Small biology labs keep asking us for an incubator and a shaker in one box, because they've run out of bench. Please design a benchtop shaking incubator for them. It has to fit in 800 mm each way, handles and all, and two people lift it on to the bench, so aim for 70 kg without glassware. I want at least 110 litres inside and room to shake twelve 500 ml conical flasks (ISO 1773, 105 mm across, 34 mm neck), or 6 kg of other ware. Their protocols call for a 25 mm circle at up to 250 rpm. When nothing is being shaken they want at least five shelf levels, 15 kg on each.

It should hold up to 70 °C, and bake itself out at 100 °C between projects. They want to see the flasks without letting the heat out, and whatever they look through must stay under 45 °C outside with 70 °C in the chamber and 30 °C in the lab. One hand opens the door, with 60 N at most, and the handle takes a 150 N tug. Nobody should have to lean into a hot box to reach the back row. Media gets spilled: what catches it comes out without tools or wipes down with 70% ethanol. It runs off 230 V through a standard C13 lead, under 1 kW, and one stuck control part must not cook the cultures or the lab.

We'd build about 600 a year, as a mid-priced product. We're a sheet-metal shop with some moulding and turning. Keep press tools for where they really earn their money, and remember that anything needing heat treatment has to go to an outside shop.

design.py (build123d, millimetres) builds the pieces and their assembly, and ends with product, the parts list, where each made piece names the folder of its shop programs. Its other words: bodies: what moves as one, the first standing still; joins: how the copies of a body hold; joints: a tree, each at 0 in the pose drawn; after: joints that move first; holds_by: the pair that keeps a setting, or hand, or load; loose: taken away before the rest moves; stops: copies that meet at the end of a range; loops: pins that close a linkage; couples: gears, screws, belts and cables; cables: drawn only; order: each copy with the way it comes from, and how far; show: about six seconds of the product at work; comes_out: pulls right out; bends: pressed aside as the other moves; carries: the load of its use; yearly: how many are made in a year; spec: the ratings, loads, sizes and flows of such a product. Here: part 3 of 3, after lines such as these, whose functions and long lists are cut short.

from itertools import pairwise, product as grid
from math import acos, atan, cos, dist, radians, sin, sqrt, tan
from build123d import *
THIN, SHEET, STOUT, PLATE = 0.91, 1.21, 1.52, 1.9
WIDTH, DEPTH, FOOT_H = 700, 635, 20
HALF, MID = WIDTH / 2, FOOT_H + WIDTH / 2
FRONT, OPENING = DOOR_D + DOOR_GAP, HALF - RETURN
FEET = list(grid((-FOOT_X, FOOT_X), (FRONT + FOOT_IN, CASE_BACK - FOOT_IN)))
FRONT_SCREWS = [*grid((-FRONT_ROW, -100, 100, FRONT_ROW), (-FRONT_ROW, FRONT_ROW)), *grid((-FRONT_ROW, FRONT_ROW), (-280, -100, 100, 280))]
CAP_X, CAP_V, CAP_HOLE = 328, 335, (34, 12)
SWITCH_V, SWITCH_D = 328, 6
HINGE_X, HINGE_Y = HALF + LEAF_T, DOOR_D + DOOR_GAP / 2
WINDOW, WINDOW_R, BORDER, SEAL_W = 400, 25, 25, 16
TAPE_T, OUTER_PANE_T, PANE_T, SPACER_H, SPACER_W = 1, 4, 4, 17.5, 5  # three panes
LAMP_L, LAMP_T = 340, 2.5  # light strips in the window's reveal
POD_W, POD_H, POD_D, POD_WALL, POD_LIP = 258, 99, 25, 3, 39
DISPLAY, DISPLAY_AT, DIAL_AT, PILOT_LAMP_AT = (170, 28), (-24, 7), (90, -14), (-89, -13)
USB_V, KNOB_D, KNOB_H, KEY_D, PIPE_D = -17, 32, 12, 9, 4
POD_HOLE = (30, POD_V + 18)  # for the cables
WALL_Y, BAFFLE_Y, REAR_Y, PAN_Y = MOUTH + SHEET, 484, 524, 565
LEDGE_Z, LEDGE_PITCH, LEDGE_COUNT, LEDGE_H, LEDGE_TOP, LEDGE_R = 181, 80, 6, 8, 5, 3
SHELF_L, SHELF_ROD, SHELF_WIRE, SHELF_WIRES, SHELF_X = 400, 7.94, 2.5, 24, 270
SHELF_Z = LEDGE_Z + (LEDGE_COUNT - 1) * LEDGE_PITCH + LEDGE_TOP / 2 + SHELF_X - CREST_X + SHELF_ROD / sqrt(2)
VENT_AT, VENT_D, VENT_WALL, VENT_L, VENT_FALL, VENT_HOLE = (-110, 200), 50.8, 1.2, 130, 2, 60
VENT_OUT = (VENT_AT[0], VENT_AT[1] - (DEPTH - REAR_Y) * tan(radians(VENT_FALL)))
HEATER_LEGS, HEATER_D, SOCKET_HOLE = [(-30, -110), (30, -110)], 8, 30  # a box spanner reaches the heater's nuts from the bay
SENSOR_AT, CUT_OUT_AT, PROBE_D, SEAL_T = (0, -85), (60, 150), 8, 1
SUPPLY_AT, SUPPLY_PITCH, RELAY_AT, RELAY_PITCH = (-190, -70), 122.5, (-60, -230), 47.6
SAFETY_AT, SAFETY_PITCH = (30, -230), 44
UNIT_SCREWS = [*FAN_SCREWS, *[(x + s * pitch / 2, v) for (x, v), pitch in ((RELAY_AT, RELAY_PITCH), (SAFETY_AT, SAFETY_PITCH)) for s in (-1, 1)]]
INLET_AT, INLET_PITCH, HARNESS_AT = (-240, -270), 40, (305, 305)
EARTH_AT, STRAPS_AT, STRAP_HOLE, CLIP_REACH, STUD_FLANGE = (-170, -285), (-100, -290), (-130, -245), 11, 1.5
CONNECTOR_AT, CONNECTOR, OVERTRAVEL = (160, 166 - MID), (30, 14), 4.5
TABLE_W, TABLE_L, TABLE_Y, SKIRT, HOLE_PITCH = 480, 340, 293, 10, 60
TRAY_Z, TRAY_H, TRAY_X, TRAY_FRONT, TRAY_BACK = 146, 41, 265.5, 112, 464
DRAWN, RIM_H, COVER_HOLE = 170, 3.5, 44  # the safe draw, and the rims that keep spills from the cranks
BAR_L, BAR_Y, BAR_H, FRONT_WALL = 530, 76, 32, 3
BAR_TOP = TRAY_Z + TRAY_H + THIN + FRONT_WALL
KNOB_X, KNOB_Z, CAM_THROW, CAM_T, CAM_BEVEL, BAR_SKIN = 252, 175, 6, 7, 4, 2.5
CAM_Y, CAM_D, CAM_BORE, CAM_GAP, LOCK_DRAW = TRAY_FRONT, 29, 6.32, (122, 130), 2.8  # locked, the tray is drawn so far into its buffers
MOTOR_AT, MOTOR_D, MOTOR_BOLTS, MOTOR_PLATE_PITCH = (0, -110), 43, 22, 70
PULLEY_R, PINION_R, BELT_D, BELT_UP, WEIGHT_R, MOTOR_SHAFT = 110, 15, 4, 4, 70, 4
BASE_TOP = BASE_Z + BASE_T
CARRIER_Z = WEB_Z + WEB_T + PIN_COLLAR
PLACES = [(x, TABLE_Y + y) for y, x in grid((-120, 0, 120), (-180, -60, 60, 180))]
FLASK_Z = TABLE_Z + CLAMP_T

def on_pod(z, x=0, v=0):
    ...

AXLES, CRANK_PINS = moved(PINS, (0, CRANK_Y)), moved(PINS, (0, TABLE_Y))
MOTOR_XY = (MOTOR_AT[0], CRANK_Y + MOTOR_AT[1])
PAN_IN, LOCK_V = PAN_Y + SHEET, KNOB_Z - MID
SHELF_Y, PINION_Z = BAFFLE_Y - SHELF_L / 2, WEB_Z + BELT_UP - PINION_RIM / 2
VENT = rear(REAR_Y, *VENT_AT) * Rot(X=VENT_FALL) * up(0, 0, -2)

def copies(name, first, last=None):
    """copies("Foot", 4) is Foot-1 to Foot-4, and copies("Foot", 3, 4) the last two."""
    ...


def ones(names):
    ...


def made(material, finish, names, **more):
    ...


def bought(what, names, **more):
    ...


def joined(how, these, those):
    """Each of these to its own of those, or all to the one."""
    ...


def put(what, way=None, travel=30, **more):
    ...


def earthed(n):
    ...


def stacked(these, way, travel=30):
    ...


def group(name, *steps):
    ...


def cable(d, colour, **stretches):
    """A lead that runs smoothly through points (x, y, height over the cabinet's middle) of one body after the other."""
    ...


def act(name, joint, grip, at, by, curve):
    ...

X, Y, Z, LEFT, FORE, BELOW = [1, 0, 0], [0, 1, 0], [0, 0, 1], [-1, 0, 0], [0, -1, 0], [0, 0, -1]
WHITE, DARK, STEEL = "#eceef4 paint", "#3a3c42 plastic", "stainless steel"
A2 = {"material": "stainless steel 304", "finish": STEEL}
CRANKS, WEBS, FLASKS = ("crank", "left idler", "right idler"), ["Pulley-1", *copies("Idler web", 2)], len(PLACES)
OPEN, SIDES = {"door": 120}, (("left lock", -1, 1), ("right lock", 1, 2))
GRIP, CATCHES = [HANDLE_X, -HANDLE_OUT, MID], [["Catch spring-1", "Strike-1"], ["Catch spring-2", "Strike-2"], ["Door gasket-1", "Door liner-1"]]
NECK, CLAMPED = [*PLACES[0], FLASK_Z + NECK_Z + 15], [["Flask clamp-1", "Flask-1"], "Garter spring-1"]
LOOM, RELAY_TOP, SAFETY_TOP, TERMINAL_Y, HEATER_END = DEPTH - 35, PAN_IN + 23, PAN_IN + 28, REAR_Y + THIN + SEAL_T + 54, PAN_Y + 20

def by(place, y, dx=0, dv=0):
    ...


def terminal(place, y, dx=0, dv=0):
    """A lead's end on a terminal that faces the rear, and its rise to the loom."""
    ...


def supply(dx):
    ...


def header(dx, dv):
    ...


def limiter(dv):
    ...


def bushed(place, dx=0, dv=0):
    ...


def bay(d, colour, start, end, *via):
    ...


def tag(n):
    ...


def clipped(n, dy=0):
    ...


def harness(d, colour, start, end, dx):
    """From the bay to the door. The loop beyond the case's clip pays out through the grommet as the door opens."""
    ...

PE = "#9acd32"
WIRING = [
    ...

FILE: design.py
    bay(2.4, PE, tag(1), supply(-28), (-170, -200)), bay(2.4, PE, tag(1), tag(2), (-150, -305)),  # the straps' tags on the second stud are drawn as one
    bay(2.4, PE, tag(1), [*tag(3), (-115, 560, -335), by(STRAP_HOLE, 559, 2, -12), *bushed(STRAP_HOLE, 2)[1::-1]]),
    bay(2.4, PE, tag(1), [*tag(4), *bushed(STRAP_HOLE, -2)[1::-1]]),
    harness(2, PE, [*tag(1), (-60, LOOM, -300), (250, LOOM, -290), (285, LOOM, -200), (290, LOOM, 0), (295, LOOM, 250)], tag(5)[::-1], -2.5),
    bay(2, "red", supply(38), header(42, -32), (20, -156)), bay(2, "black", supply(48), header(37, -32), (20, -150)),  # 24 V
    bay(3, "grey", header(43, 32), terminal(RELAY_AT, RELAY_TOP, 0, -16), (270, -130), (60, -265)),
    bay(3, "grey", header(40, 32), terminal(SAFETY_AT, SAFETY_TOP, 0, -8), (264, -126), (70, -245)),
    bay(4, "black", header(0, -32), [(35, LOOM, 0), (60, LOOM, 0)]),  # fan
    bay(3, "white", header(-52, 18), [*terminal(SENSOR_AT, TERMINAL_Y), (30, LOOM + 16, -76), (110, LOOM + 16, -53)]),
    bay(2, "white", terminal(SENSOR_AT, TERMINAL_Y, -3), limiter(-4), (-80, -20)),  # the limiter's own sensor element
    bay(3, "grey", header(-20, 32), limiter(4), (100, 70), (-100, 70)),  # 24 V to the limiter, and the safety relay's coil line through its contact
    bay(6, "#b7472a", header(20, -32), [by(CONNECTOR_AT, BAFFLE_Y + 12), *bushed(CONNECTOR_AT)[::-1]]),  # shaker socket, and on from its plug to the motor
    cable(6, "#b7472a", platform=[by(CONNECTOR_AT, TRAY_BACK - 12), by(CONNECTOR_AT, 330, 40, -12), *clipped(2), by(CONNECTOR_AT, 165, 25, -14),
                                  (20, 128, BASE_TOP - 10 - MID), (0, MOTOR_XY[1] - MOTOR_D / 2, BASE_TOP - 10 - MID)]),
    *[cable(1.3, "grey", cabinet=[*header(d - 41, 32), *bushed(HARNESS_AT, d, -3.5), by(HARNESS_AT, 140, -9, 20 + d), (20, 104, SWITCH_V + d), (0, FRONT + 22, SWITCH_V + d)])
      for d in (-1, 1)],  # door switch
    harness(5, "black", header(22, 32), [(150, 22, CAP_V), by(POD_HOLE, 16, 10), by(POD_HOLE, 0), by(POD_HOLE, -6.5, 11)], 1),
    *[cable(1, colour, door=[by(POD_HOLE, -6.5, dx + 2 * d), by(POD_HOLE, -4, dx + 2 * d, -12), by(POD_HOLE, -2.5, 10, d - 8), by(POD_HOLE, 0, s + d, -3.3), by(POD_HOLE, 10, 30 * s, d - 25),  # lamps
                             *[(s * (WINDOW / 2 + x), SHEET + SPACER_H - 1, LAMP_L / 2 + v + d) for x, v in ((14, 65), (14, 12), (4, 5))], (s * (WINDOW - LAMP_T) / 2, 14 + 2 * d, LAMP_L / 2)])
      for s, dx in ((-1, 26), (1, 34)) for colour, d in (("red", -0.5), ("black", 0.5))],
]

product = {
    "name": "Benchtop shaking incubator, 125 L, 80 C",
    "yearly": 600,
    "pieces": {
        **made("steel DC01", WHITE, "Lower shell, Upper shell, Door pan, Hinge rail, Catch rail, Rear cover"),
        **made("mild steel S235", WHITE, "Foot plate, Hinge plate"),
        **made("stainless steel 304", WHITE, "Door liner"),
        **made("galvanised steel DX51D", "zinc steel", "Electrics pan, Motor plate, Catch plate"),
        **made("stainless steel 304", STEEL, "Chamber flange, Left wall, Right wall, Chamber floor, Rear wall, Wall rib, Hanger, Post, Vent tube, Baffle, Impeller, Tray, Tray beam, Tray cover, Table"),
        **made("stainless steel 303", STEEL, "Lock spindle, Journal, Crank pin"),
        **made("mild steel S235", "chrome", "Shelf frame, Shelf bar, Shelf rail, Shelf wire"),
        **made("mild steel S235", "zinc steel", "Pulley, Idler web"),
        **made("stainless steel 304", "black paint", "Drip pan"),
        **made("stainless spring steel 301", STEEL, "Catch spring, Flask clamp", flexible=True),
        **made("aluminium 6061-T6", "aluminium", "Drive base, Carrier, Motor pulley"),
        **made("PVDF", "#e8e6dc plastic", "Lock cam"),
        **made("PTFE slideway liner", "#5a5c60 plastic", "Glide"),
        **made("aluminium 6063-T6", "aluminium", "Handle bar"),
        **made("aluminium 5052-H32", "#2a2c31 paint", "Name plate"),
        **made("PC-ABS", DARK, "Pod, Knob, Lock blank"),
        **made("PA6-GF30", DARK, "Handle bracket, Strike"),
        **made("PBT-GF30", "#77787c plastic", "Front bar, Lock knob"),
        **made("silicone", "black rubber", "Door gasket, Window seal"),
        **made("rubber EPDM", "black rubber", "Cap, Grommet"),
        **made("rubber EPDM", "#34373d rubber", "Glazing tape"),
        **made("rubber EPDM", "#e6e2dc rubber", "Pane spacer"),
        **made("soda-lime glass", "clear", "Outer pane"),
        **made("borosilicate glass 3.3", "clear", "Inner pane"),
        **made("soda-lime glass", "#0c0c0f paint", "Pod glass"),
        **made("FR4", "green", "Control board, Panel board"),  # their firmware is no part of this design
        **bought("TAPPING 3.9x9.5", "Strike screw, Front screw, Unit screw, Hanger screw, Pan screw, Rear screw, Liner screw, Pod screw"),
        **bought("TAPPING 2.9x9.5", "Panel screw, Supply screw"),
        **bought("ISO7045 M3x6", "Board screw"),
        **bought("ISO7045 M3x8", "Inlet screw"),
        **bought("ISO7045 M3x6 with locking patch", "Motor screw", **A2),
        **bought("ISO7380 M4x8 with locking patch", "Catch screw, Tray screw", **A2),
        **bought("ISO7380 M4x5 with locking patch", "Clamp screw", **A2),
        **bought("ISO7380 M5x10 with locking patch", "Post screw, Bearing screw, Plate screw", **A2),
        **bought("knurled hand screw DIN 464 M5x10", "Table screw", **A2, threads=[{"male": True, "d": 5, "pitch": 0.8, "from": [0, 0, 0], "to": [0, 0, -10]}]),
        **bought("ISO7380 M5x12 with locking patch", "Handle screw, Base screw", **A2),
        **bought("ISO10642 M5x16 with locking patch", "Hinge screw", **A2),
        **bought("ISO4026 M3x5 with locking patch", "Set screw", **A2),
        **bought("ISO4035 M8", "Lock nut"),
        **bought("ISO4035 M8", "Probe nut", **A2),
        **bought("ISO4035 M12", "Heater nut", **A2),
        **bought("all-metal lock nut DIN 980 M6", "Impeller nut", **A2, threads=[{"male": False, "d": 6, "pitch": 1, "from": [0, 0, 6], "to": [0, 0, 0]}]),
        **bought("ISO10511 M3", "Inlet nut"),
        **bought("ISO10511 M4", "Clip nut", **A2),
        **bought("ISO4032 M5", "Handle nut"),
        **bought("ISO4032 M4", "Earth nut"),
        **bought("wave spring 9.5 x 6.6, free 3, 18 N at 1.5", "Wave spring", material="stainless spring steel 301", finish=STEEL, grams=0.2, flexible=True),
        **bought("CLINCH M5", "Hinge nut"),
        **bought("CLINCH M4", "Tray nut", finish=STEEL),  # the hardened kind, for stainless sheet
        **bought("STANDOFF M3x8", "Standoff"),
        **bought("STUD M4x12", "Earth stud"),
        **bought("weld stud M4 x 8 with a 10 mm contact flange", "Weld stud", **A2, threads=[{"male": True, "d": 4, "pitch": 0.7, "from": [0, 0, 0], "to": [0, 0, 8]}]),
        **bought("BEARING 6901", "Bearing outer, Bearing inner"),  # sealed, C3, with grease for 150 C
        **bought("ISO2338 3x14", "Stop pin", **A2),
        **bought("narrow washer 1/4 inch, 6.7 x 12 x 1.6", "Thrust washer", **A2),
        **bought("DIN6799 5", "Cam clip", material="stainless spring steel 301", finish=STEEL),
        **bought("plain weld pin ISO 13918 UT 6 x 10", "Tilt pin", **A2),
        **bought("light pipe 4 x 10", "Light pipe", material="PC", finish="clear"),
        **bought("washer DIN 9021 M5", "Bearing washer, Handle washer", **A2),
        **bought("spacer 4.3 x 8 x 1.5", "Flange spacer", material="PPS-GF40", finish="black plastic"),
        **bought("fibre sealing washer 12 x 18 x 1", "Heater seal", material="aramid fibre", finish="#b7472a plastic", grams=0.2),
        **bought("fibre sealing washer 8 x 14 x 1", "Probe seal", material="aramid fibre", finish="#b7472a plastic", grams=0.2),
        **bought("V-ring seal for an 8 mm shaft", "Shaft seal", material="rubber FKM", finish="black rubber"),
        **bought("sealing grommet 12 for a 6 mm cable", "Cable seal", material="silicone", finish="black rubber"),  # drawn as stretched by its cable
        **bought("sealing grommet 60 for a 50 mm tube", "Vent seal", material="rubber EPDM", finish="black rubber"),
        **bought("rubber buffer 15 x 20, 40 Shore A, 40 N at 2.8 mm squeeze, on a stainless M5 x 10 stud", "Buffer", material="rubber EPDM", finish="black rubber", grams=8,
                 threads=[{"male": True, "d": 5, "pitch": 0.8, "from": [0, 0, 0], "to": [0, 0, -10]}]),
        **bought("P-clip 7, stainless, silicone cushion", "Cable clip", **A2, grams=3),
        **bought("toothed lock washer DIN 6798 M4", "Lock washer", material="spring steel", finish="zinc steel"),
        **bought("snap-in cable bush 12, bore 9", "Cable bush", material="silicone", finish="black rubber"),
        **bought("ring terminal M4", "Earth tag", material="copper", finish="tin"),
        **bought("weld nut DIN 929 M8", "Foot nut", material="steel", finish="zinc steel", threads=[{"male": False, "d": 8, "pitch": 1.25, "from": [0, 0, 5.5], "to": [0, 0, -0.9]}]),
        **bought("levelling foot 36, rubber on an M8 steel stem", "Foot", finish="black rubber", grams=35, threads=[{"male": True, "d": 8, "pitch": 1.25, "from": [0, 0, FOOT_H - 4], "to": [0, 0, FOOT_H + 15]}]),
        **bought("snap-in hole plug 6.4", "Hole plug", material="PA6", finish=DARK),
        **bought("stock hinge 80 x 50, die-cast zinc, steel pin", "Hinge, Hinge leaf", material="zinc", finish="#3a3c42 paint"),
        **bought("mineral wool blanket 45, 70 kg/m3", "Wool wrap", material="mineral wool", finish="#d8c98a felt", grams=1550),
        **bought("mineral wool slab 30, 70 kg/m3", "Rear wool", material="mineral wool", finish="#d8c98a felt", grams=840),
        **bought("mineral wool slab 55, 70 kg/m3", "Door wool", material="mineral wool", finish="#d8c98a felt", grams=470),
        **bought("tubular heater 230 V 750 W, stainless sheath", "Heater", material="stainless steel 304", finish=STEEL, grams=260,
                 threads=[{"male": True, "d": 12, "pitch": 1.75, "from": [*p, 0], "to": [*p, -12]} for p in HEATER_LEGS]),
        **{name: {"bought": what, "material": "stainless steel 304", "finish": STEEL, "grams": 30, "threads": [{"male": True, "d": 8, "pitch": 1.25, "from": [0, 0, 0], "to": [0, 0, -9]}]}
           for name, what in (("Temperature sensor", "temperature sensor, Pt100 and two separate NTCs in one sheath, M8"), ("Thermal cutout", "thermal cut-out 135 C, 250 V 10 A, M8 stem, long insulated reset button"))},
        **bought("brushless fan motor 24 V 12 W, 2000 rpm, long shaft, driver built in", "Fan motor", material="aluminium", finish="aluminium", grams=450),
        **bought("brushless fan motor 24 V 12 W, 2000 rpm, long shaft, driver built in", "Fan motor shaft", material="stainless steel 304", finish=STEEL,
                 threads=[{"male": True, "d": 6, "pitch": 1, "from": [0, 0, 0], "to": [0, 0, 9]}]),
        **bought("flat brushless motor 24 V 30 W, 3000 rpm, 125 C class, driver built in", "Shaker motor", material="steel", finish="blackened steel", grams=110,
                 threads=[{"male": False, "d": 3, "pitch": 0.5, "from": list(p.position), "to": list(p.position - (0, 0, 6))} for p in PolarLocations(MOTOR_BOLTS / 2, 3)]),
        **bought("flat brushless motor 24 V 30 W, 3000 rpm, 125 C class, driver built in", "Shaker motor shaft", material="steel", finish=STEEL),
        **bought("enclosed power supply 230 V to 24 V 100 W", "Power supply", finish="aluminium", grams=340),
        **bought("solid-state relay 230 V 10 A, 24 V input", "Heater relay", finish="black plastic", grams=90),
        **bought("power relay 250 V 16 A, normally open, 24 V coil, flange mount", "Safety relay", finish="black plastic", grams=35),  # drops out 3 K over the set value
        **bought("mains inlet C14 with two-pole switch and two fuses T5 A 250 V", "Mains inlet", finish="black plastic", grams=45),
        **bought("digital temperature limiter 24 V 2 W, NTC input, set from 0 to 110 C, contact opens on a failed sensor, snap-in", "Limiter", finish="black plastic", grams=80),
        **bought("plunger door switch 24 V, snap-in", "Door switch", finish="#c8c8c8 plastic", grams=4),
        **bought("floating drawer connector socket, 5 poles, 24 V 5 A, 150 C", "Shaker socket", material="PPS-GF40", finish="black plastic", grams=15),
        **bought("drawer connector plug, 5 poles, 24 V 5 A, 150 C", "Shaker plug", material="PPS-GF40", finish="black plastic", grams=12),
        **bought("LED strip 5 V 1 W, warm white, self-adhesive", "LED strip", finish="#ffe9d0 plastic", grams=10),
        **bought("LED segment display module 5 V 0.5 W, I2C", "Display", finish="black plastic", grams=40),
        **bought("touch key spring 9 x 13", "Touch key", material="stainless spring steel 301", finish=STEEL, grams=0.3),
        **bought("rotary encoder with push switch, 20 detents, 6 mm knurled shaft", "Encoder, Encoder shaft", finish="zinc steel", grams=3),
        **bought("round belt 4, endless, EPDM, stretched 12%", "Belt", material="rubber EPDM", finish="black rubber"),
        **bought("garter spring 4 x 0.5, stainless, free ring 85, initial tension 1.8 N", "Garter spring", material="stainless spring steel 301", finish=STEEL, grams=8, flexible=True),
        **bought("conical flask 500 ml to ISO 1773, filled by the user", "Flask", material="borosilicate glass 3.3", finish="clear", grams=170, prop=True),
        **bought("conical flask 500 ml to ISO 1773, filled by the user", "Medium", material="water", finish="#4f8fd8 plastic", grams=230, prop=True),
        **bought("stopper 29 to 34", "Stopper", material="silicone", finish="#eee2d0 rubber", grams=20, prop=True),
    },
    "bodies": {
        "cabinet": ["Lower shell-1"],
        "door": [*ones("Door pan, Hinge rail, Catch rail, Glazing tape, Outer pane, Window seal, Door wool, Door liner, Handle bar, Lock blank, Name plate, Pod, Pod glass, Panel board, Display, Light pipe, Encoder"),
                 *[c for name in ("Hinge leaf", "Catch spring", "Catch plate", "Pane spacer", "Inner pane", "LED strip", "Handle bracket", "Handle nut", "Handle washer", "Handle screw") for c in copies(name, 2)],
                 *copies("Hinge nut", 5, 8), *copies("Hinge screw", 5, 8), *copies("Catch screw", 4), *copies("Liner screw", 8), *copies("Touch key", 5),
                 *copies("Panel screw", 6), *copies("Pod screw", 3), *copies("Hinge plate", 3, 4), "Cap-2", "Grommet-2", "Cable bush-4",
                 "Weld stud-4", "Weld stud-6", *earthed(6), "Cable clip-2", "Clip nut-2"],
        "dial": ones("Knob, Encoder shaft"),
        "fan": ones("Fan motor shaft, Shaft seal, Impeller, Impeller nut"),
        "shelf": ["Shelf frame-1", *copies("Shelf bar", 2), *copies("Shelf rail", 2), *copies("Shelf wire", SHELF_WIRES)],
        "platform": [*ones("Tray, Tray cover, Front bar, Shaker plug, Drive base, Motor plate, Shaker motor, Belt"), *copies("Tray screw", 5), *copies("Tray nut", 5), *copies("Base screw", 4),
                     *copies("Bearing outer", 6), *copies("Bearing washer", 7, 9), *copies("Bearing screw", 7, 9), *copies("Plate screw", 2), *copies("Motor screw", 3), *copies("Wave spring", 2),
                     *copies("Tray beam", 2), *copies("Glide", 2), "Weld stud-7", "Cable clip-3", "Clip nut-3"],
        **{lock: [f"{name}-{n}" for name in ("Lock knob", "Lock spindle", "Lock cam", "Cam clip", "Thrust washer", "Stop pin")] for lock, _, n in SIDES},
        "motor": ones("Shaker motor shaft, Motor pulley, Set screw"),
        **{crank: [WEBS[n - 1], f"Journal-{n}", f"Crank pin-{n}", *[f"Bearing inner-{n + k}" for k in (0, 3, 6)],
                   *[f"Bearing {name}-{n + k}" for name in ("washer", "screw") for k in (0, 3)]] for n, crank in enumerate(CRANKS, 1)},
        "table": [*ones("Carrier, Table"), *copies("Bearing outer", 7, 9), *copies("Bearing washer", 10, 12), *copies("Bearing screw", 10, 12), *copies("Table screw", 4),
                  *[c for name in ("Flask clamp", "Clamp screw", "Garter spring") for c in copies(name, FLASKS)],
                  *[c for name in ("Flask", "Medium", "Stopper") for c in copies(name, 2, FLASKS)]],
        "flask": ones("Flask, Medium, Stopper"),
    },
    "joins": [
        ["Upper shell-1", "Lower shell-1", "weld"], *joined("weld", ones("Hinge rail, Catch rail"), ["Door pan-1"]),  # spot welds
        *[[wall, other, "weld"] for wall in ones("Left wall, Right wall") for other in copies("Chamber floor", 2)],  # the chamber is TIG welded
        *[[wall, end, "weld"] for wall in ones("Left wall, Right wall") + copies("Chamber floor", 2) for end in ones("Chamber flange, Rear wall")],

        *joined("weld", [*copies("Post", 4), "Vent tube-1"], ["Rear wall-1"]),
        *joined("weld", copies("Hanger", 2), ["Rear wall-1"]), *joined("weld", copies("Wall rib", 4), ones("Left wall, Right wall") + copies("Chamber floor", 2)),  # spot welds
        *[[upright, tie, "weld"] for upright in copies("Wall rib", 2) for tie in copies("Wall rib", 3, 4)],
        *joined("weld", copies("Weld stud", 7), ones("Rear cover, Lower shell, Rear wall, Door pan, Upper shell, Door pan, Tray")),  # stud welds, masked from the coat
        *joined("weld", copies("Tilt pin", 4), ["Chamber floor-2"]), *joined("weld", copies("Tray beam", 2), ["Tray-1"]),  # stud welds; spot welds
        *joined("glue", copies("Glide", 2), ["Tray-1"]),  # epoxy for 150 C, on the liner's etched back
        *joined("weld", copies("Shelf bar", 2) + copies("Shelf rail", 2), ["Shelf frame-1"]),  # the rails are tack welded, the rest resistance welded
        *[[wire, rod, "weld"] for wire in copies("Shelf wire", SHELF_WIRES) for rod in ("Shelf frame-1", *copies("Shelf bar", 2))],
        *joined("weld", copies("Foot nut", 4), copies("Foot plate", 4)), *joined("weld", copies("Foot plate", 4), ["Lower shell-1"]),
        *joined("weld", copies("Hinge plate", 4), ones("Upper shell, Lower shell, Door pan, Door pan")),
        *joined("press", copies("Hinge nut", 8), sorted(2 * copies("Hinge plate", 4))), *joined("press", copies("Tray nut", 5), ["Tray-1"]),  # clinched
        *joined("snap", [*copies("Hole plug", 2), *ones("Cap, Grommet, Door switch")], ["Upper shell-1"]), *joined("snap", copies("Hole plug", 3, 4), ["Lower shell-1"]),
        *joined("snap", copies("Cable bush", 3), ["Electrics pan-1"]), *joined("snap", ["Cable bush-4", "Cap-2", "Grommet-2"], ["Door pan-1"]),
        ["Cable seal-1", "Rear wall-1", "snap"], ["Vent seal-1", "Rear cover-1", "snap"], ["Limiter-1", "Rear cover-1", "snap"], ["Shaft seal-1", "Fan motor shaft-1", "press"],  # the V-ring is stretched on, and its lip runs on the rear wall
        *joined("press", copies("Standoff", 4) + copies("Earth stud", 2), ["Electrics pan-1"]),  # clinched
        ["Shaker socket-1", "Baffle-1", "snap"], ["Shaker plug-1", "Tray-1", "snap"], ["Drip pan-1", "Chamber floor-1", "rests"],
        *joined("glue", copies("Wool wrap", 2), ones("Left wall, Right wall")), *joined("glue", copies("Wool wrap", 2), ["Rear wool-1"]), ["Door wool-1", "Door pan-1", "glue"],  # packed, and taped with foil
        *joined("glue", ones("Glazing tape, Pane spacer, Lock blank, Name plate"), ["Door pan-1"]),  # acrylic tape; glazing sealant at the spacers
        ["Outer pane-1", "Glazing tape-1", "glue"], ["Pod glass-1", "Pod-1", "glue"], ["Light pipe-1", "Pod-1", "glue"],
        *joined("glue", ["Inner pane-1", *copies("LED strip", 2)], ["Pane spacer-1"]), *joined("glue", copies("Inner pane", 2), ["Pane spacer-2"]),
        *joined("solder", ["Display-1", "Encoder-1", *copies("Touch key", 5)], ["Panel board-1"]),
        ["Knob-1", "Encoder shaft-1", "press"],
        *joined("press", copies("Lock knob", 2) + copies("Lock cam", 2) + copies("Stop pin", 2), copies("Lock spindle", 2)),
        *joined("snap", copies("Cam clip", 2), copies("Lock spindle", 2)),
        *joined("press", copies("Journal", 3) + copies("Crank pin", 3), WEBS),
        *joined("press", copies("Bearing inner", 6), copies("Journal", 3)),
        *joined("press", copies("Bearing outer", 6), ["Drive base-1"]), *joined("press", copies("Bearing outer", 7, 9), ["Carrier-1"]),  # wetted with retaining compound
        *joined("snap", copies("Garter spring", FLASKS), copies("Flask clamp", FLASKS)),  # stretched over the fingers' tips
        *joined("clamp", copies("Flask clamp", 2, FLASKS), copies("Flask", 2, FLASKS)),
        *joined("press", copies("Stopper", FLASKS), copies("Flask", FLASKS)),
    ],
    "joints": [
        {"name": "door", "type": "hinge", "on": "cabinet", "moves": "door", "at": [HINGE_X, HINGE_Y, MID], "axis": Z, "range": [0, 180], "holds_by": ["Catch spring-1", "Strike-1"]},
        {"name": "dial", "type": "hinge", "on": "door", "moves": "dial", "at": list(on_pod(POD_D, *DIAL_AT).position), "axis": Y, "holds_by": ["Encoder-1", "Encoder shaft-1"]},
        {"name": "fan", "type": "hinge", "on": "cabinet", "moves": "fan", "at": [0, PAN_IN, MID], "axis": Y},
        # Shelf and platform come right out, without tools. Their ranges are the half draw for loading, which a line marks on the platform; past it they are held in the hands
        {"name": "shelf", "type": "slide", "on": "cabinet", "moves": "shelf", "at": [0, SHELF_Y, SHELF_Z], "axis": FORE, "range": [0, 200], "comes_out": True, "after": OPEN},
        {"name": "platform", "type": "slide", "on": "cabinet", "moves": "platform", "at": [0, TABLE_Y, LEDGE_Z], "axis": FORE, "range": [-OVERTRAVEL, DRAWN], "comes_out": True, "after": OPEN},
        *[{"name": lock, "type": "hinge", "on": "platform", "moves": lock, "at": [s * KNOB_X, BAR_Y, KNOB_Z], "axis": [0, s, 0], "range": [0, 180], "after": {**OPEN, "platform": -LOCK_DRAW},
           "holds_by": [f"Wave spring-{n}", f"Lock knob-{n}"]} for lock, s, n in SIDES],  # open at 0, as the platform goes in; locked at 180, past dead centre
        {"name": "motor", "type": "hinge", "on": "platform", "moves": "motor", "at": [*MOTOR_XY, BASE_TOP], "axis": Z},
        *[{"name": crank, "type": "hinge", "on": "platform", "moves": crank, "at": [*p, BASE_TOP], "axis": Z} for crank, p in zip(CRANKS, AXLES)],
        {"name": "table", "type": "hinge", "on": "crank", "moves": "table", "at": [*CRANK_PINS[0], CARRIER_Z], "axis": Z},
        {"name": "flask", "type": "slide", "on": "table", "moves": "flask", "at": [*PLACES[0], FLASK_Z], "axis": Z, "range": [0, 75], "loose": True, "after": {**OPEN, "platform": DRAWN}, "holds_by": ["Flask clamp-1", "Flask-1"]},
    ],
    "stops": [{"joint": "flask", "at": 0, "between": ["Flask-1", "Flask clamp-1"]},
              {"joint": "door", "at": 0, "between": ["Catch rail-1", "Strike-1"]}, {"joint": "door", "at": 180, "between": ["Hinge leaf-1", "Hinge-1"]},
              {"joint": "shelf", "at": 0, "between": ["Shelf frame-1", "Baffle-1"]}, {"joint": "platform", "at": -OVERTRAVEL, "between": ["Shaker plug-1", "Shaker socket-1"]},
              *[{"joint": lock, "at": end, "between": [f"Stop pin-{n}", "Front bar-1"]} for lock, _, n in SIDES for end in (0, 180)]],
    "loops": [{"between": ["table", idler], "at": [*p, CARRIER_Z], "axis": Z} for idler, p in zip(CRANKS[1:], CRANK_PINS[1:])],
    "couples": [{"follows": "crank", "drive": "motor", "between": ["Pulley-1", "Motor pulley-1"], "belt": "Belt-1"}],
    "bends": [["Catch spring-1", "Strike-1"], ["Catch spring-2", "Strike-2"], ["Buffer-1", "Tray-1"], ["Buffer-2", "Tray-1"],
              *map(list, grid(ones("Flask clamp, Garter spring"), ones("Flask, Medium")))],
    "cables": WIRING,
    "carries": [{"on": copies("Shelf wire", SHELF_WIRES), "newtons": 200}, {"on": ["Table-1"], "newtons": 75}],
    "spec": {
        "size": [715, 717, 726], "grams": 70000, "volts": 230, "watts": 850, "ip": 20, "rpm": 300, "mates": [["Table-1", "M4"]], "range_c": [5, 120], "hot": {"Heater-1": 450},
        "wetted": ones("Drip pan, Table, Flask clamp, Chamber floor, Left wall, Right wall, Door gasket"), "meets": ["water", "ethanol"],
        "work": [{"drive": "motor", "by": "motor", "out": "crank", "travel": 360 * PINION_R / PULLEY_R, "newtons": 270, "rated": 95}],
        "loads": [{"on": "Handle bar-1", "newtons": 200, "way": FORE, "at": GRIP}],
        "flows": [{"of": "air", "bar": 0, "in": [VENT_AT[0], REAR_Y, MID + VENT_AT[1]], "out": [VENT_OUT[0], DEPTH, MID + VENT_OUT[1]]}],
        "acts": [
            act("door open", "door", "Handle bar-1", GRIP, CATCHES, [[0, 18], [0.16, 49], [0.43, 0], [0.52, -4], [1.5, 1], [120, 1]]),
            # The two knobs are turned together; each cam wedges the tray into the buffer on its own side
            act("lock platform", "left lock", "Lock knob-1", [-KNOB_X, BAR_Y - 8, KNOB_Z], [["Wave spring-1", "Lock knob-1"], ["Lock cam-1", "Left wall-1"], ["Buffer-1", "Tray-1"]], [[0, 50], [105, 50], [145, 430], [165, 380], [180, 280]]),
            act("drawer out", "platform", "Front bar-1", [146, BAR_Y + 2.5, BAR_TOP - 18], [["Glide-1", "Left wall-1"], ["Glide-2", "Right wall-1"], "connector contacts"], [[0, 38], [6, 37], [7, 31], [DRAWN, 31]]),
            act("spring clamp, flask out", "flask", "Flask-1", NECK, CLAMPED, [[0, 12], [6, 26], [25, 19], [40, 13], [50, -6], [62, 0], [75, 4]]),
            act("spring clamp, flask in", "flask", "Flask-1", NECK, CLAMPED, [[75, -4], [66, 5], [50, 29], [44, 6], [20, -2], [0, -4]]),
            act("draw shelf", "shelf", "Shelf frame-1", [0, SHELF_Y - SHELF_L / 2, SHELF_Z], [["Shelf frame-1", "Left wall-1"], ["Shelf frame-1", "Right wall-1"]], [[0, 7], [5, 6], [200, 6]]),
            act("door shut", "door", "Handle bar-1", GRIP, CATCHES, [[120, 1], [1.5, 1], [1.3, 8], [0.44, 26], [0.26, 0], [0.17, -13], [0, 3]]),
            act("knob detent", "dial", "Knob-1", list(on_pod(POD_D + KNOB_H / 2, *DIAL_AT).position), ["the encoder's detents"], [[0, 0], [4.5, 15], [9, 0], [13.5, -10], [18, 0]]),
        ],
    },
    "order": [
        *[group(f"foot plate {n}", put(f"Foot plate-{n}"), put(f"Foot nut-{n}", Z)) for n in range(1, 5)],
        *[group(f"hinge plate {n}", put(f"Hinge plate-{n}"), put(copies("Hinge nut", 2 * n - 1, 2 * n), LEFT)) for n in range(1, 5)],
        put("Lower shell-1"), *[put(f"@foot plate {n}", path=[[0, 0, 5], [-x / 4, 0, 0], [0, 0, 80]]) for n, (x, _) in enumerate(FEET, 1)], put("@hinge plate 2", path=[[-3, 0, 0], [0, 0, 20], [-80, 0, 0]]), put("Weld stud-2", Z),
        group("roof", put("Upper shell-1"), put("@hinge plate 1", LEFT, 80), put("Weld stud-5", BELOW)), put("@roof", Z, 700),  # the case is coated here
        put(copies("Lock nut", 4), BELOW), put(copies("Foot", 4), BELOW, 40), *stacked(earthed(4), Z), *stacked(["Cable clip-1", "Clip nut-1"], BELOW),
        group("chamber", put("Chamber floor-1"), put(ones("Left wall, Right wall"), Z), group("ceiling", put("Chamber floor-2"), put(copies("Tilt pin", 2), X), put(copies("Tilt pin", 3, 4), LEFT)),
              put("@ceiling", Z), put("Chamber flange-1", FORE),
              group("back", put("Rear wall-1"), put([*copies("Post", 4), *copies("Hanger", 2), "Weld stud-3"], Y, 60), put("Vent tube-1", list(VENT.z_axis.direction))), put("@back", Y, 60),
              put("Wall rib-1", LEFT), put("Wall rib-2", X), put("Wall rib-3", BELOW), put("Wall rib-4", Z),  # the chamber is passivated here
              put(copies("Heater seal", 2), FORE, 500), put(copies("Probe seal", 2), Y), *stacked(earthed(5), Y),
              put("Heater-1", FORE, 550), put(copies("Heater nut", 2), Y, 70), put(ones("Temperature sensor, Thermal cutout, Cable seal"), Y, 70), put(copies("Probe nut", 2), FORE, 500),
              put("Wool wrap-1", LEFT, 330), put("Wool wrap-2", X, 330), put("Rear wool-1", Y, 140), put(copies("Flange spacer", len(FRONT_SCREWS)), FORE)),
        put("@chamber", Y, 600), put(copies("Front screw", len(FRONT_SCREWS)), FORE), put("Door gasket-1", FORE),  # its tongue is tucked in before the screws' last turn
        group("electrics", put("Electrics pan-1"), put(copies("Standoff", 4) + copies("Earth stud", 2), FORE), put(ones("Fan motor, Fan motor shaft"), Y, 130),
              put([*ones("Power supply, Heater relay, Safety relay, Control board"), *copies("Cable bush", 3)], Y, 80), *stacked(earthed(1) + earthed(2), Y, 80),
              put([*copies("Unit screw", len(UNIT_SCREWS)), *copies("Supply screw", 2), *copies("Board screw", 4)], Y, 80)),
        put("@electrics", Y, 150), put(copies("Post screw", 3, 6) + copies("Hanger screw", 4) + copies("Pan screw", 4), Y, 90),
        group("cover", put("Rear cover-1"), *stacked(["Weld stud-1", *earthed(3)], FORE), put("Mains inlet-1", Y, 50), put("Limiter-1", Y, 80), put(copies("Inlet screw", 2), Y), put(copies("Inlet nut", 2), FORE, 50)),
        put("@cover", Y, 50), put([*copies("Rear screw", 8), "Vent seal-1"], Y), *stacked(ones("Shaft seal, Impeller, Impeller nut"), FORE, 480),
        group("baffle", put("Baffle-1"), put("Shaker socket-1", FORE)),
        put("@baffle", FORE, 480), put(copies("Post screw", 2) + copies("Buffer", 2), FORE, 480),
        put([*copies("Strike", 2), *ones("Cap, Grommet, Door switch")], FORE), put(copies("Strike screw", 4), FORE), put(copies("Hole plug", 4), LEFT),
        group("drive", put("Drive base-1"),
              *[put([f"Bearing outer-{n}", f"Bearing inner-{n}"], Z) for n in range(1, 7)],
              put(copies("Bearing washer", 7, 9), Z), put(copies("Bearing screw", 7, 9), Z),
              *[step for n, crank in enumerate(CRANKS, 1) for step in (
                  group(crank, put(WEBS[n - 1]), put(f"Journal-{n}", BELOW), put(f"Crank pin-{n}", Z)), put(f"@{crank}", Z, 40))],
              put(copies("Bearing washer", 3), BELOW), put(copies("Bearing screw", 3), BELOW),
              group("motor", put("Motor plate-1"), put(ones("Shaker motor, Shaker motor shaft"), BELOW), put(copies("Motor screw", 3), Z), put("Motor pulley-1", Z), put("Set screw-1", X)),
              put("@motor", Z, 50), put(copies("Plate screw", 2), Z), put("Belt-1", in_place="wound")),
        group("carrier", put("Carrier-1"), *[put([f"Bearing outer-{n}", f"Bearing inner-{n}"], BELOW) for n in (7, 8, 9)],
              put(copies("Bearing washer", 10, 12), BELOW), put(copies("Bearing screw", 10, 12), BELOW)),
        group("front bar", put("Front bar-1"),
              *[step for lock, s, n in SIDES for step in (
                  group(lock, put(f"Lock cam-{n}"), put(f"Lock spindle-{n}", FORE), put(f"Cam clip-{n}", [s, 0, 0])),
                  put(f"Thrust washer-{n}", BELOW), put(f"@{lock}", Y, 60), put(f"Stop pin-{n}", [s, 0, 0]))],
              put(copies("Wave spring", 2), FORE), put(copies("Lock knob", 2), FORE)),
        group("shaker", put("Tray-1"), put(copies("Tray beam", 2) + copies("Glide", 2), BELOW),
              *[put(copies("Tray nut", *row), path=[[0, 0, -10], [0, y, 0], [0, 0, 80]]) for row, y in (((1, 3), 30), ((4, 5), -30))],
              *stacked(["Weld stud-7", "Cable clip-3", "Clip nut-3"], Z, 50),
              put("Shaker plug-1", Y), put("@drive", path=[[0, -9, 0], [0, 0, 60]]), put(copies("Base screw", 4), BELOW),
              put("Tray cover-1", Z), put("@front bar", FORE, 60), put(copies("Tray screw", 5), Z),
              put("@carrier", Z), put(copies("Bearing washer", 4, 6), Z), put(copies("Bearing screw", 4, 6), Z), put("Table-1", Z), put(copies("Table screw", 4), Z),
              put(copies("Flask clamp", FLASKS), Z), put(copies("Clamp screw", FLASKS), Z, 80), put(copies("Garter spring", FLASKS), Z),
              *[put([f"Flask-{n + 1}", f"Medium-{n + 1}"], Z, 80) for n in range(FLASKS)], put(copies("Stopper", FLASKS), Z)),
        put("Drip pan-1", FORE, 430), put("@shaker", FORE, 430),
        group("shelf", put("Shelf frame-1"), put(copies("Shelf bar", 2), Z), put(copies("Shelf rail", 2), Z), put(copies("Shelf wire", SHELF_WIRES), Z)), put("@shelf", FORE, 430),
        group("handle", put("Handle bar-1"), put("Handle bracket-1", Z), put("Handle bracket-2", BELOW), put("Handle nut-1", BELOW), put("Handle nut-2", Z)),
        group("panel", put("Panel board-1"), put(["Display-1", *copies("Touch key", 5)], FORE), put(ones("Encoder, Encoder shaft"), FORE)),
        group("pod", put("Pod-1"), put("@panel", Y, 40), put(copies("Panel screw", 6), Y), put("Light pipe-1", FORE), put("Pod glass-1", FORE), put("Knob-1", FORE)),
        group("door", put("Door pan-1"), put(["Weld stud-4", "Weld stud-6"], BELOW, 80), put("@hinge plate 3", path=[[-20, 0, 0], [0, 0, -70], [0, 80, 0]]),
              put("@hinge plate 4", path=[[-20, 0, 0], [0, 0, 70], [0, 80, 0]]), put(ones("Hinge rail, Catch rail"), Y),  # the door is coated here
              *stacked([*earthed(6), "Cable clip-2", "Clip nut-2"], BELOW, 80), put("Cable bush-4", Y, 20), put(copies("Catch spring", 2), path=[[0, -3, 0], [70, 0, 0], [0, 70, 0]]),
              put(copies("Catch plate", 2), path=[[-12, 0, 0], [0, -42, 0], [70, 0, 0], [0, 70, 0]]), put(copies("Catch screw", 4), Y),
              put("@handle", FORE, 50), *[put(f"Handle washer-{n}", path=[[0, 15, 0], [0, 0, z], [0, 80, 0]]) for n, z in ((1, -70), (2, 70))],
              put(copies("Handle screw", 2), Y, 80), put("@pod", FORE, 50), put(copies("Pod screw", 3), Y, 70),
              put(ones("Glazing tape, Lock blank, Name plate"), FORE), put("Outer pane-1", FORE),
              put("Pane spacer-1", Y, 60), put(copies("LED strip", 2), Y, 60), put("Inner pane-1", Y, 60), put("Pane spacer-2", Y, 60), put("Inner pane-2", Y, 60),
              put("Door wool-1", Y, 60), put("Window seal-1", Y), put("Door liner-1", Y), put([*copies("Liner screw", 8), "Cap-2", "Grommet-2"], Y),
              put(["Hinge-1", "Hinge leaf-1"], X), put(["Hinge-2", "Hinge leaf-2"], X), put(copies("Hinge screw", 5, 8), X)),
        put("@door", FORE, 80), put(copies("Hinge screw", 4), X),
    ],
    "show": [{"move": OPEN, "seconds": 1}, {"move": {"platform": DRAWN}, "seconds": 0.5}, {"move": {"platform": -LOCK_DRAW}, "seconds": 0.5}, {"move": {"left lock": 180, "right lock": 180}, "seconds": 0.4},
             {"move": {"door": 0}, "seconds": 0.9}, {"move": {"dial": 180}, "seconds": 0.4}, {"light": True, "seconds": 0.3}, {"move": {"motor": 7920, "fan": -2880}, "seconds": 3, "steady": True}],
}
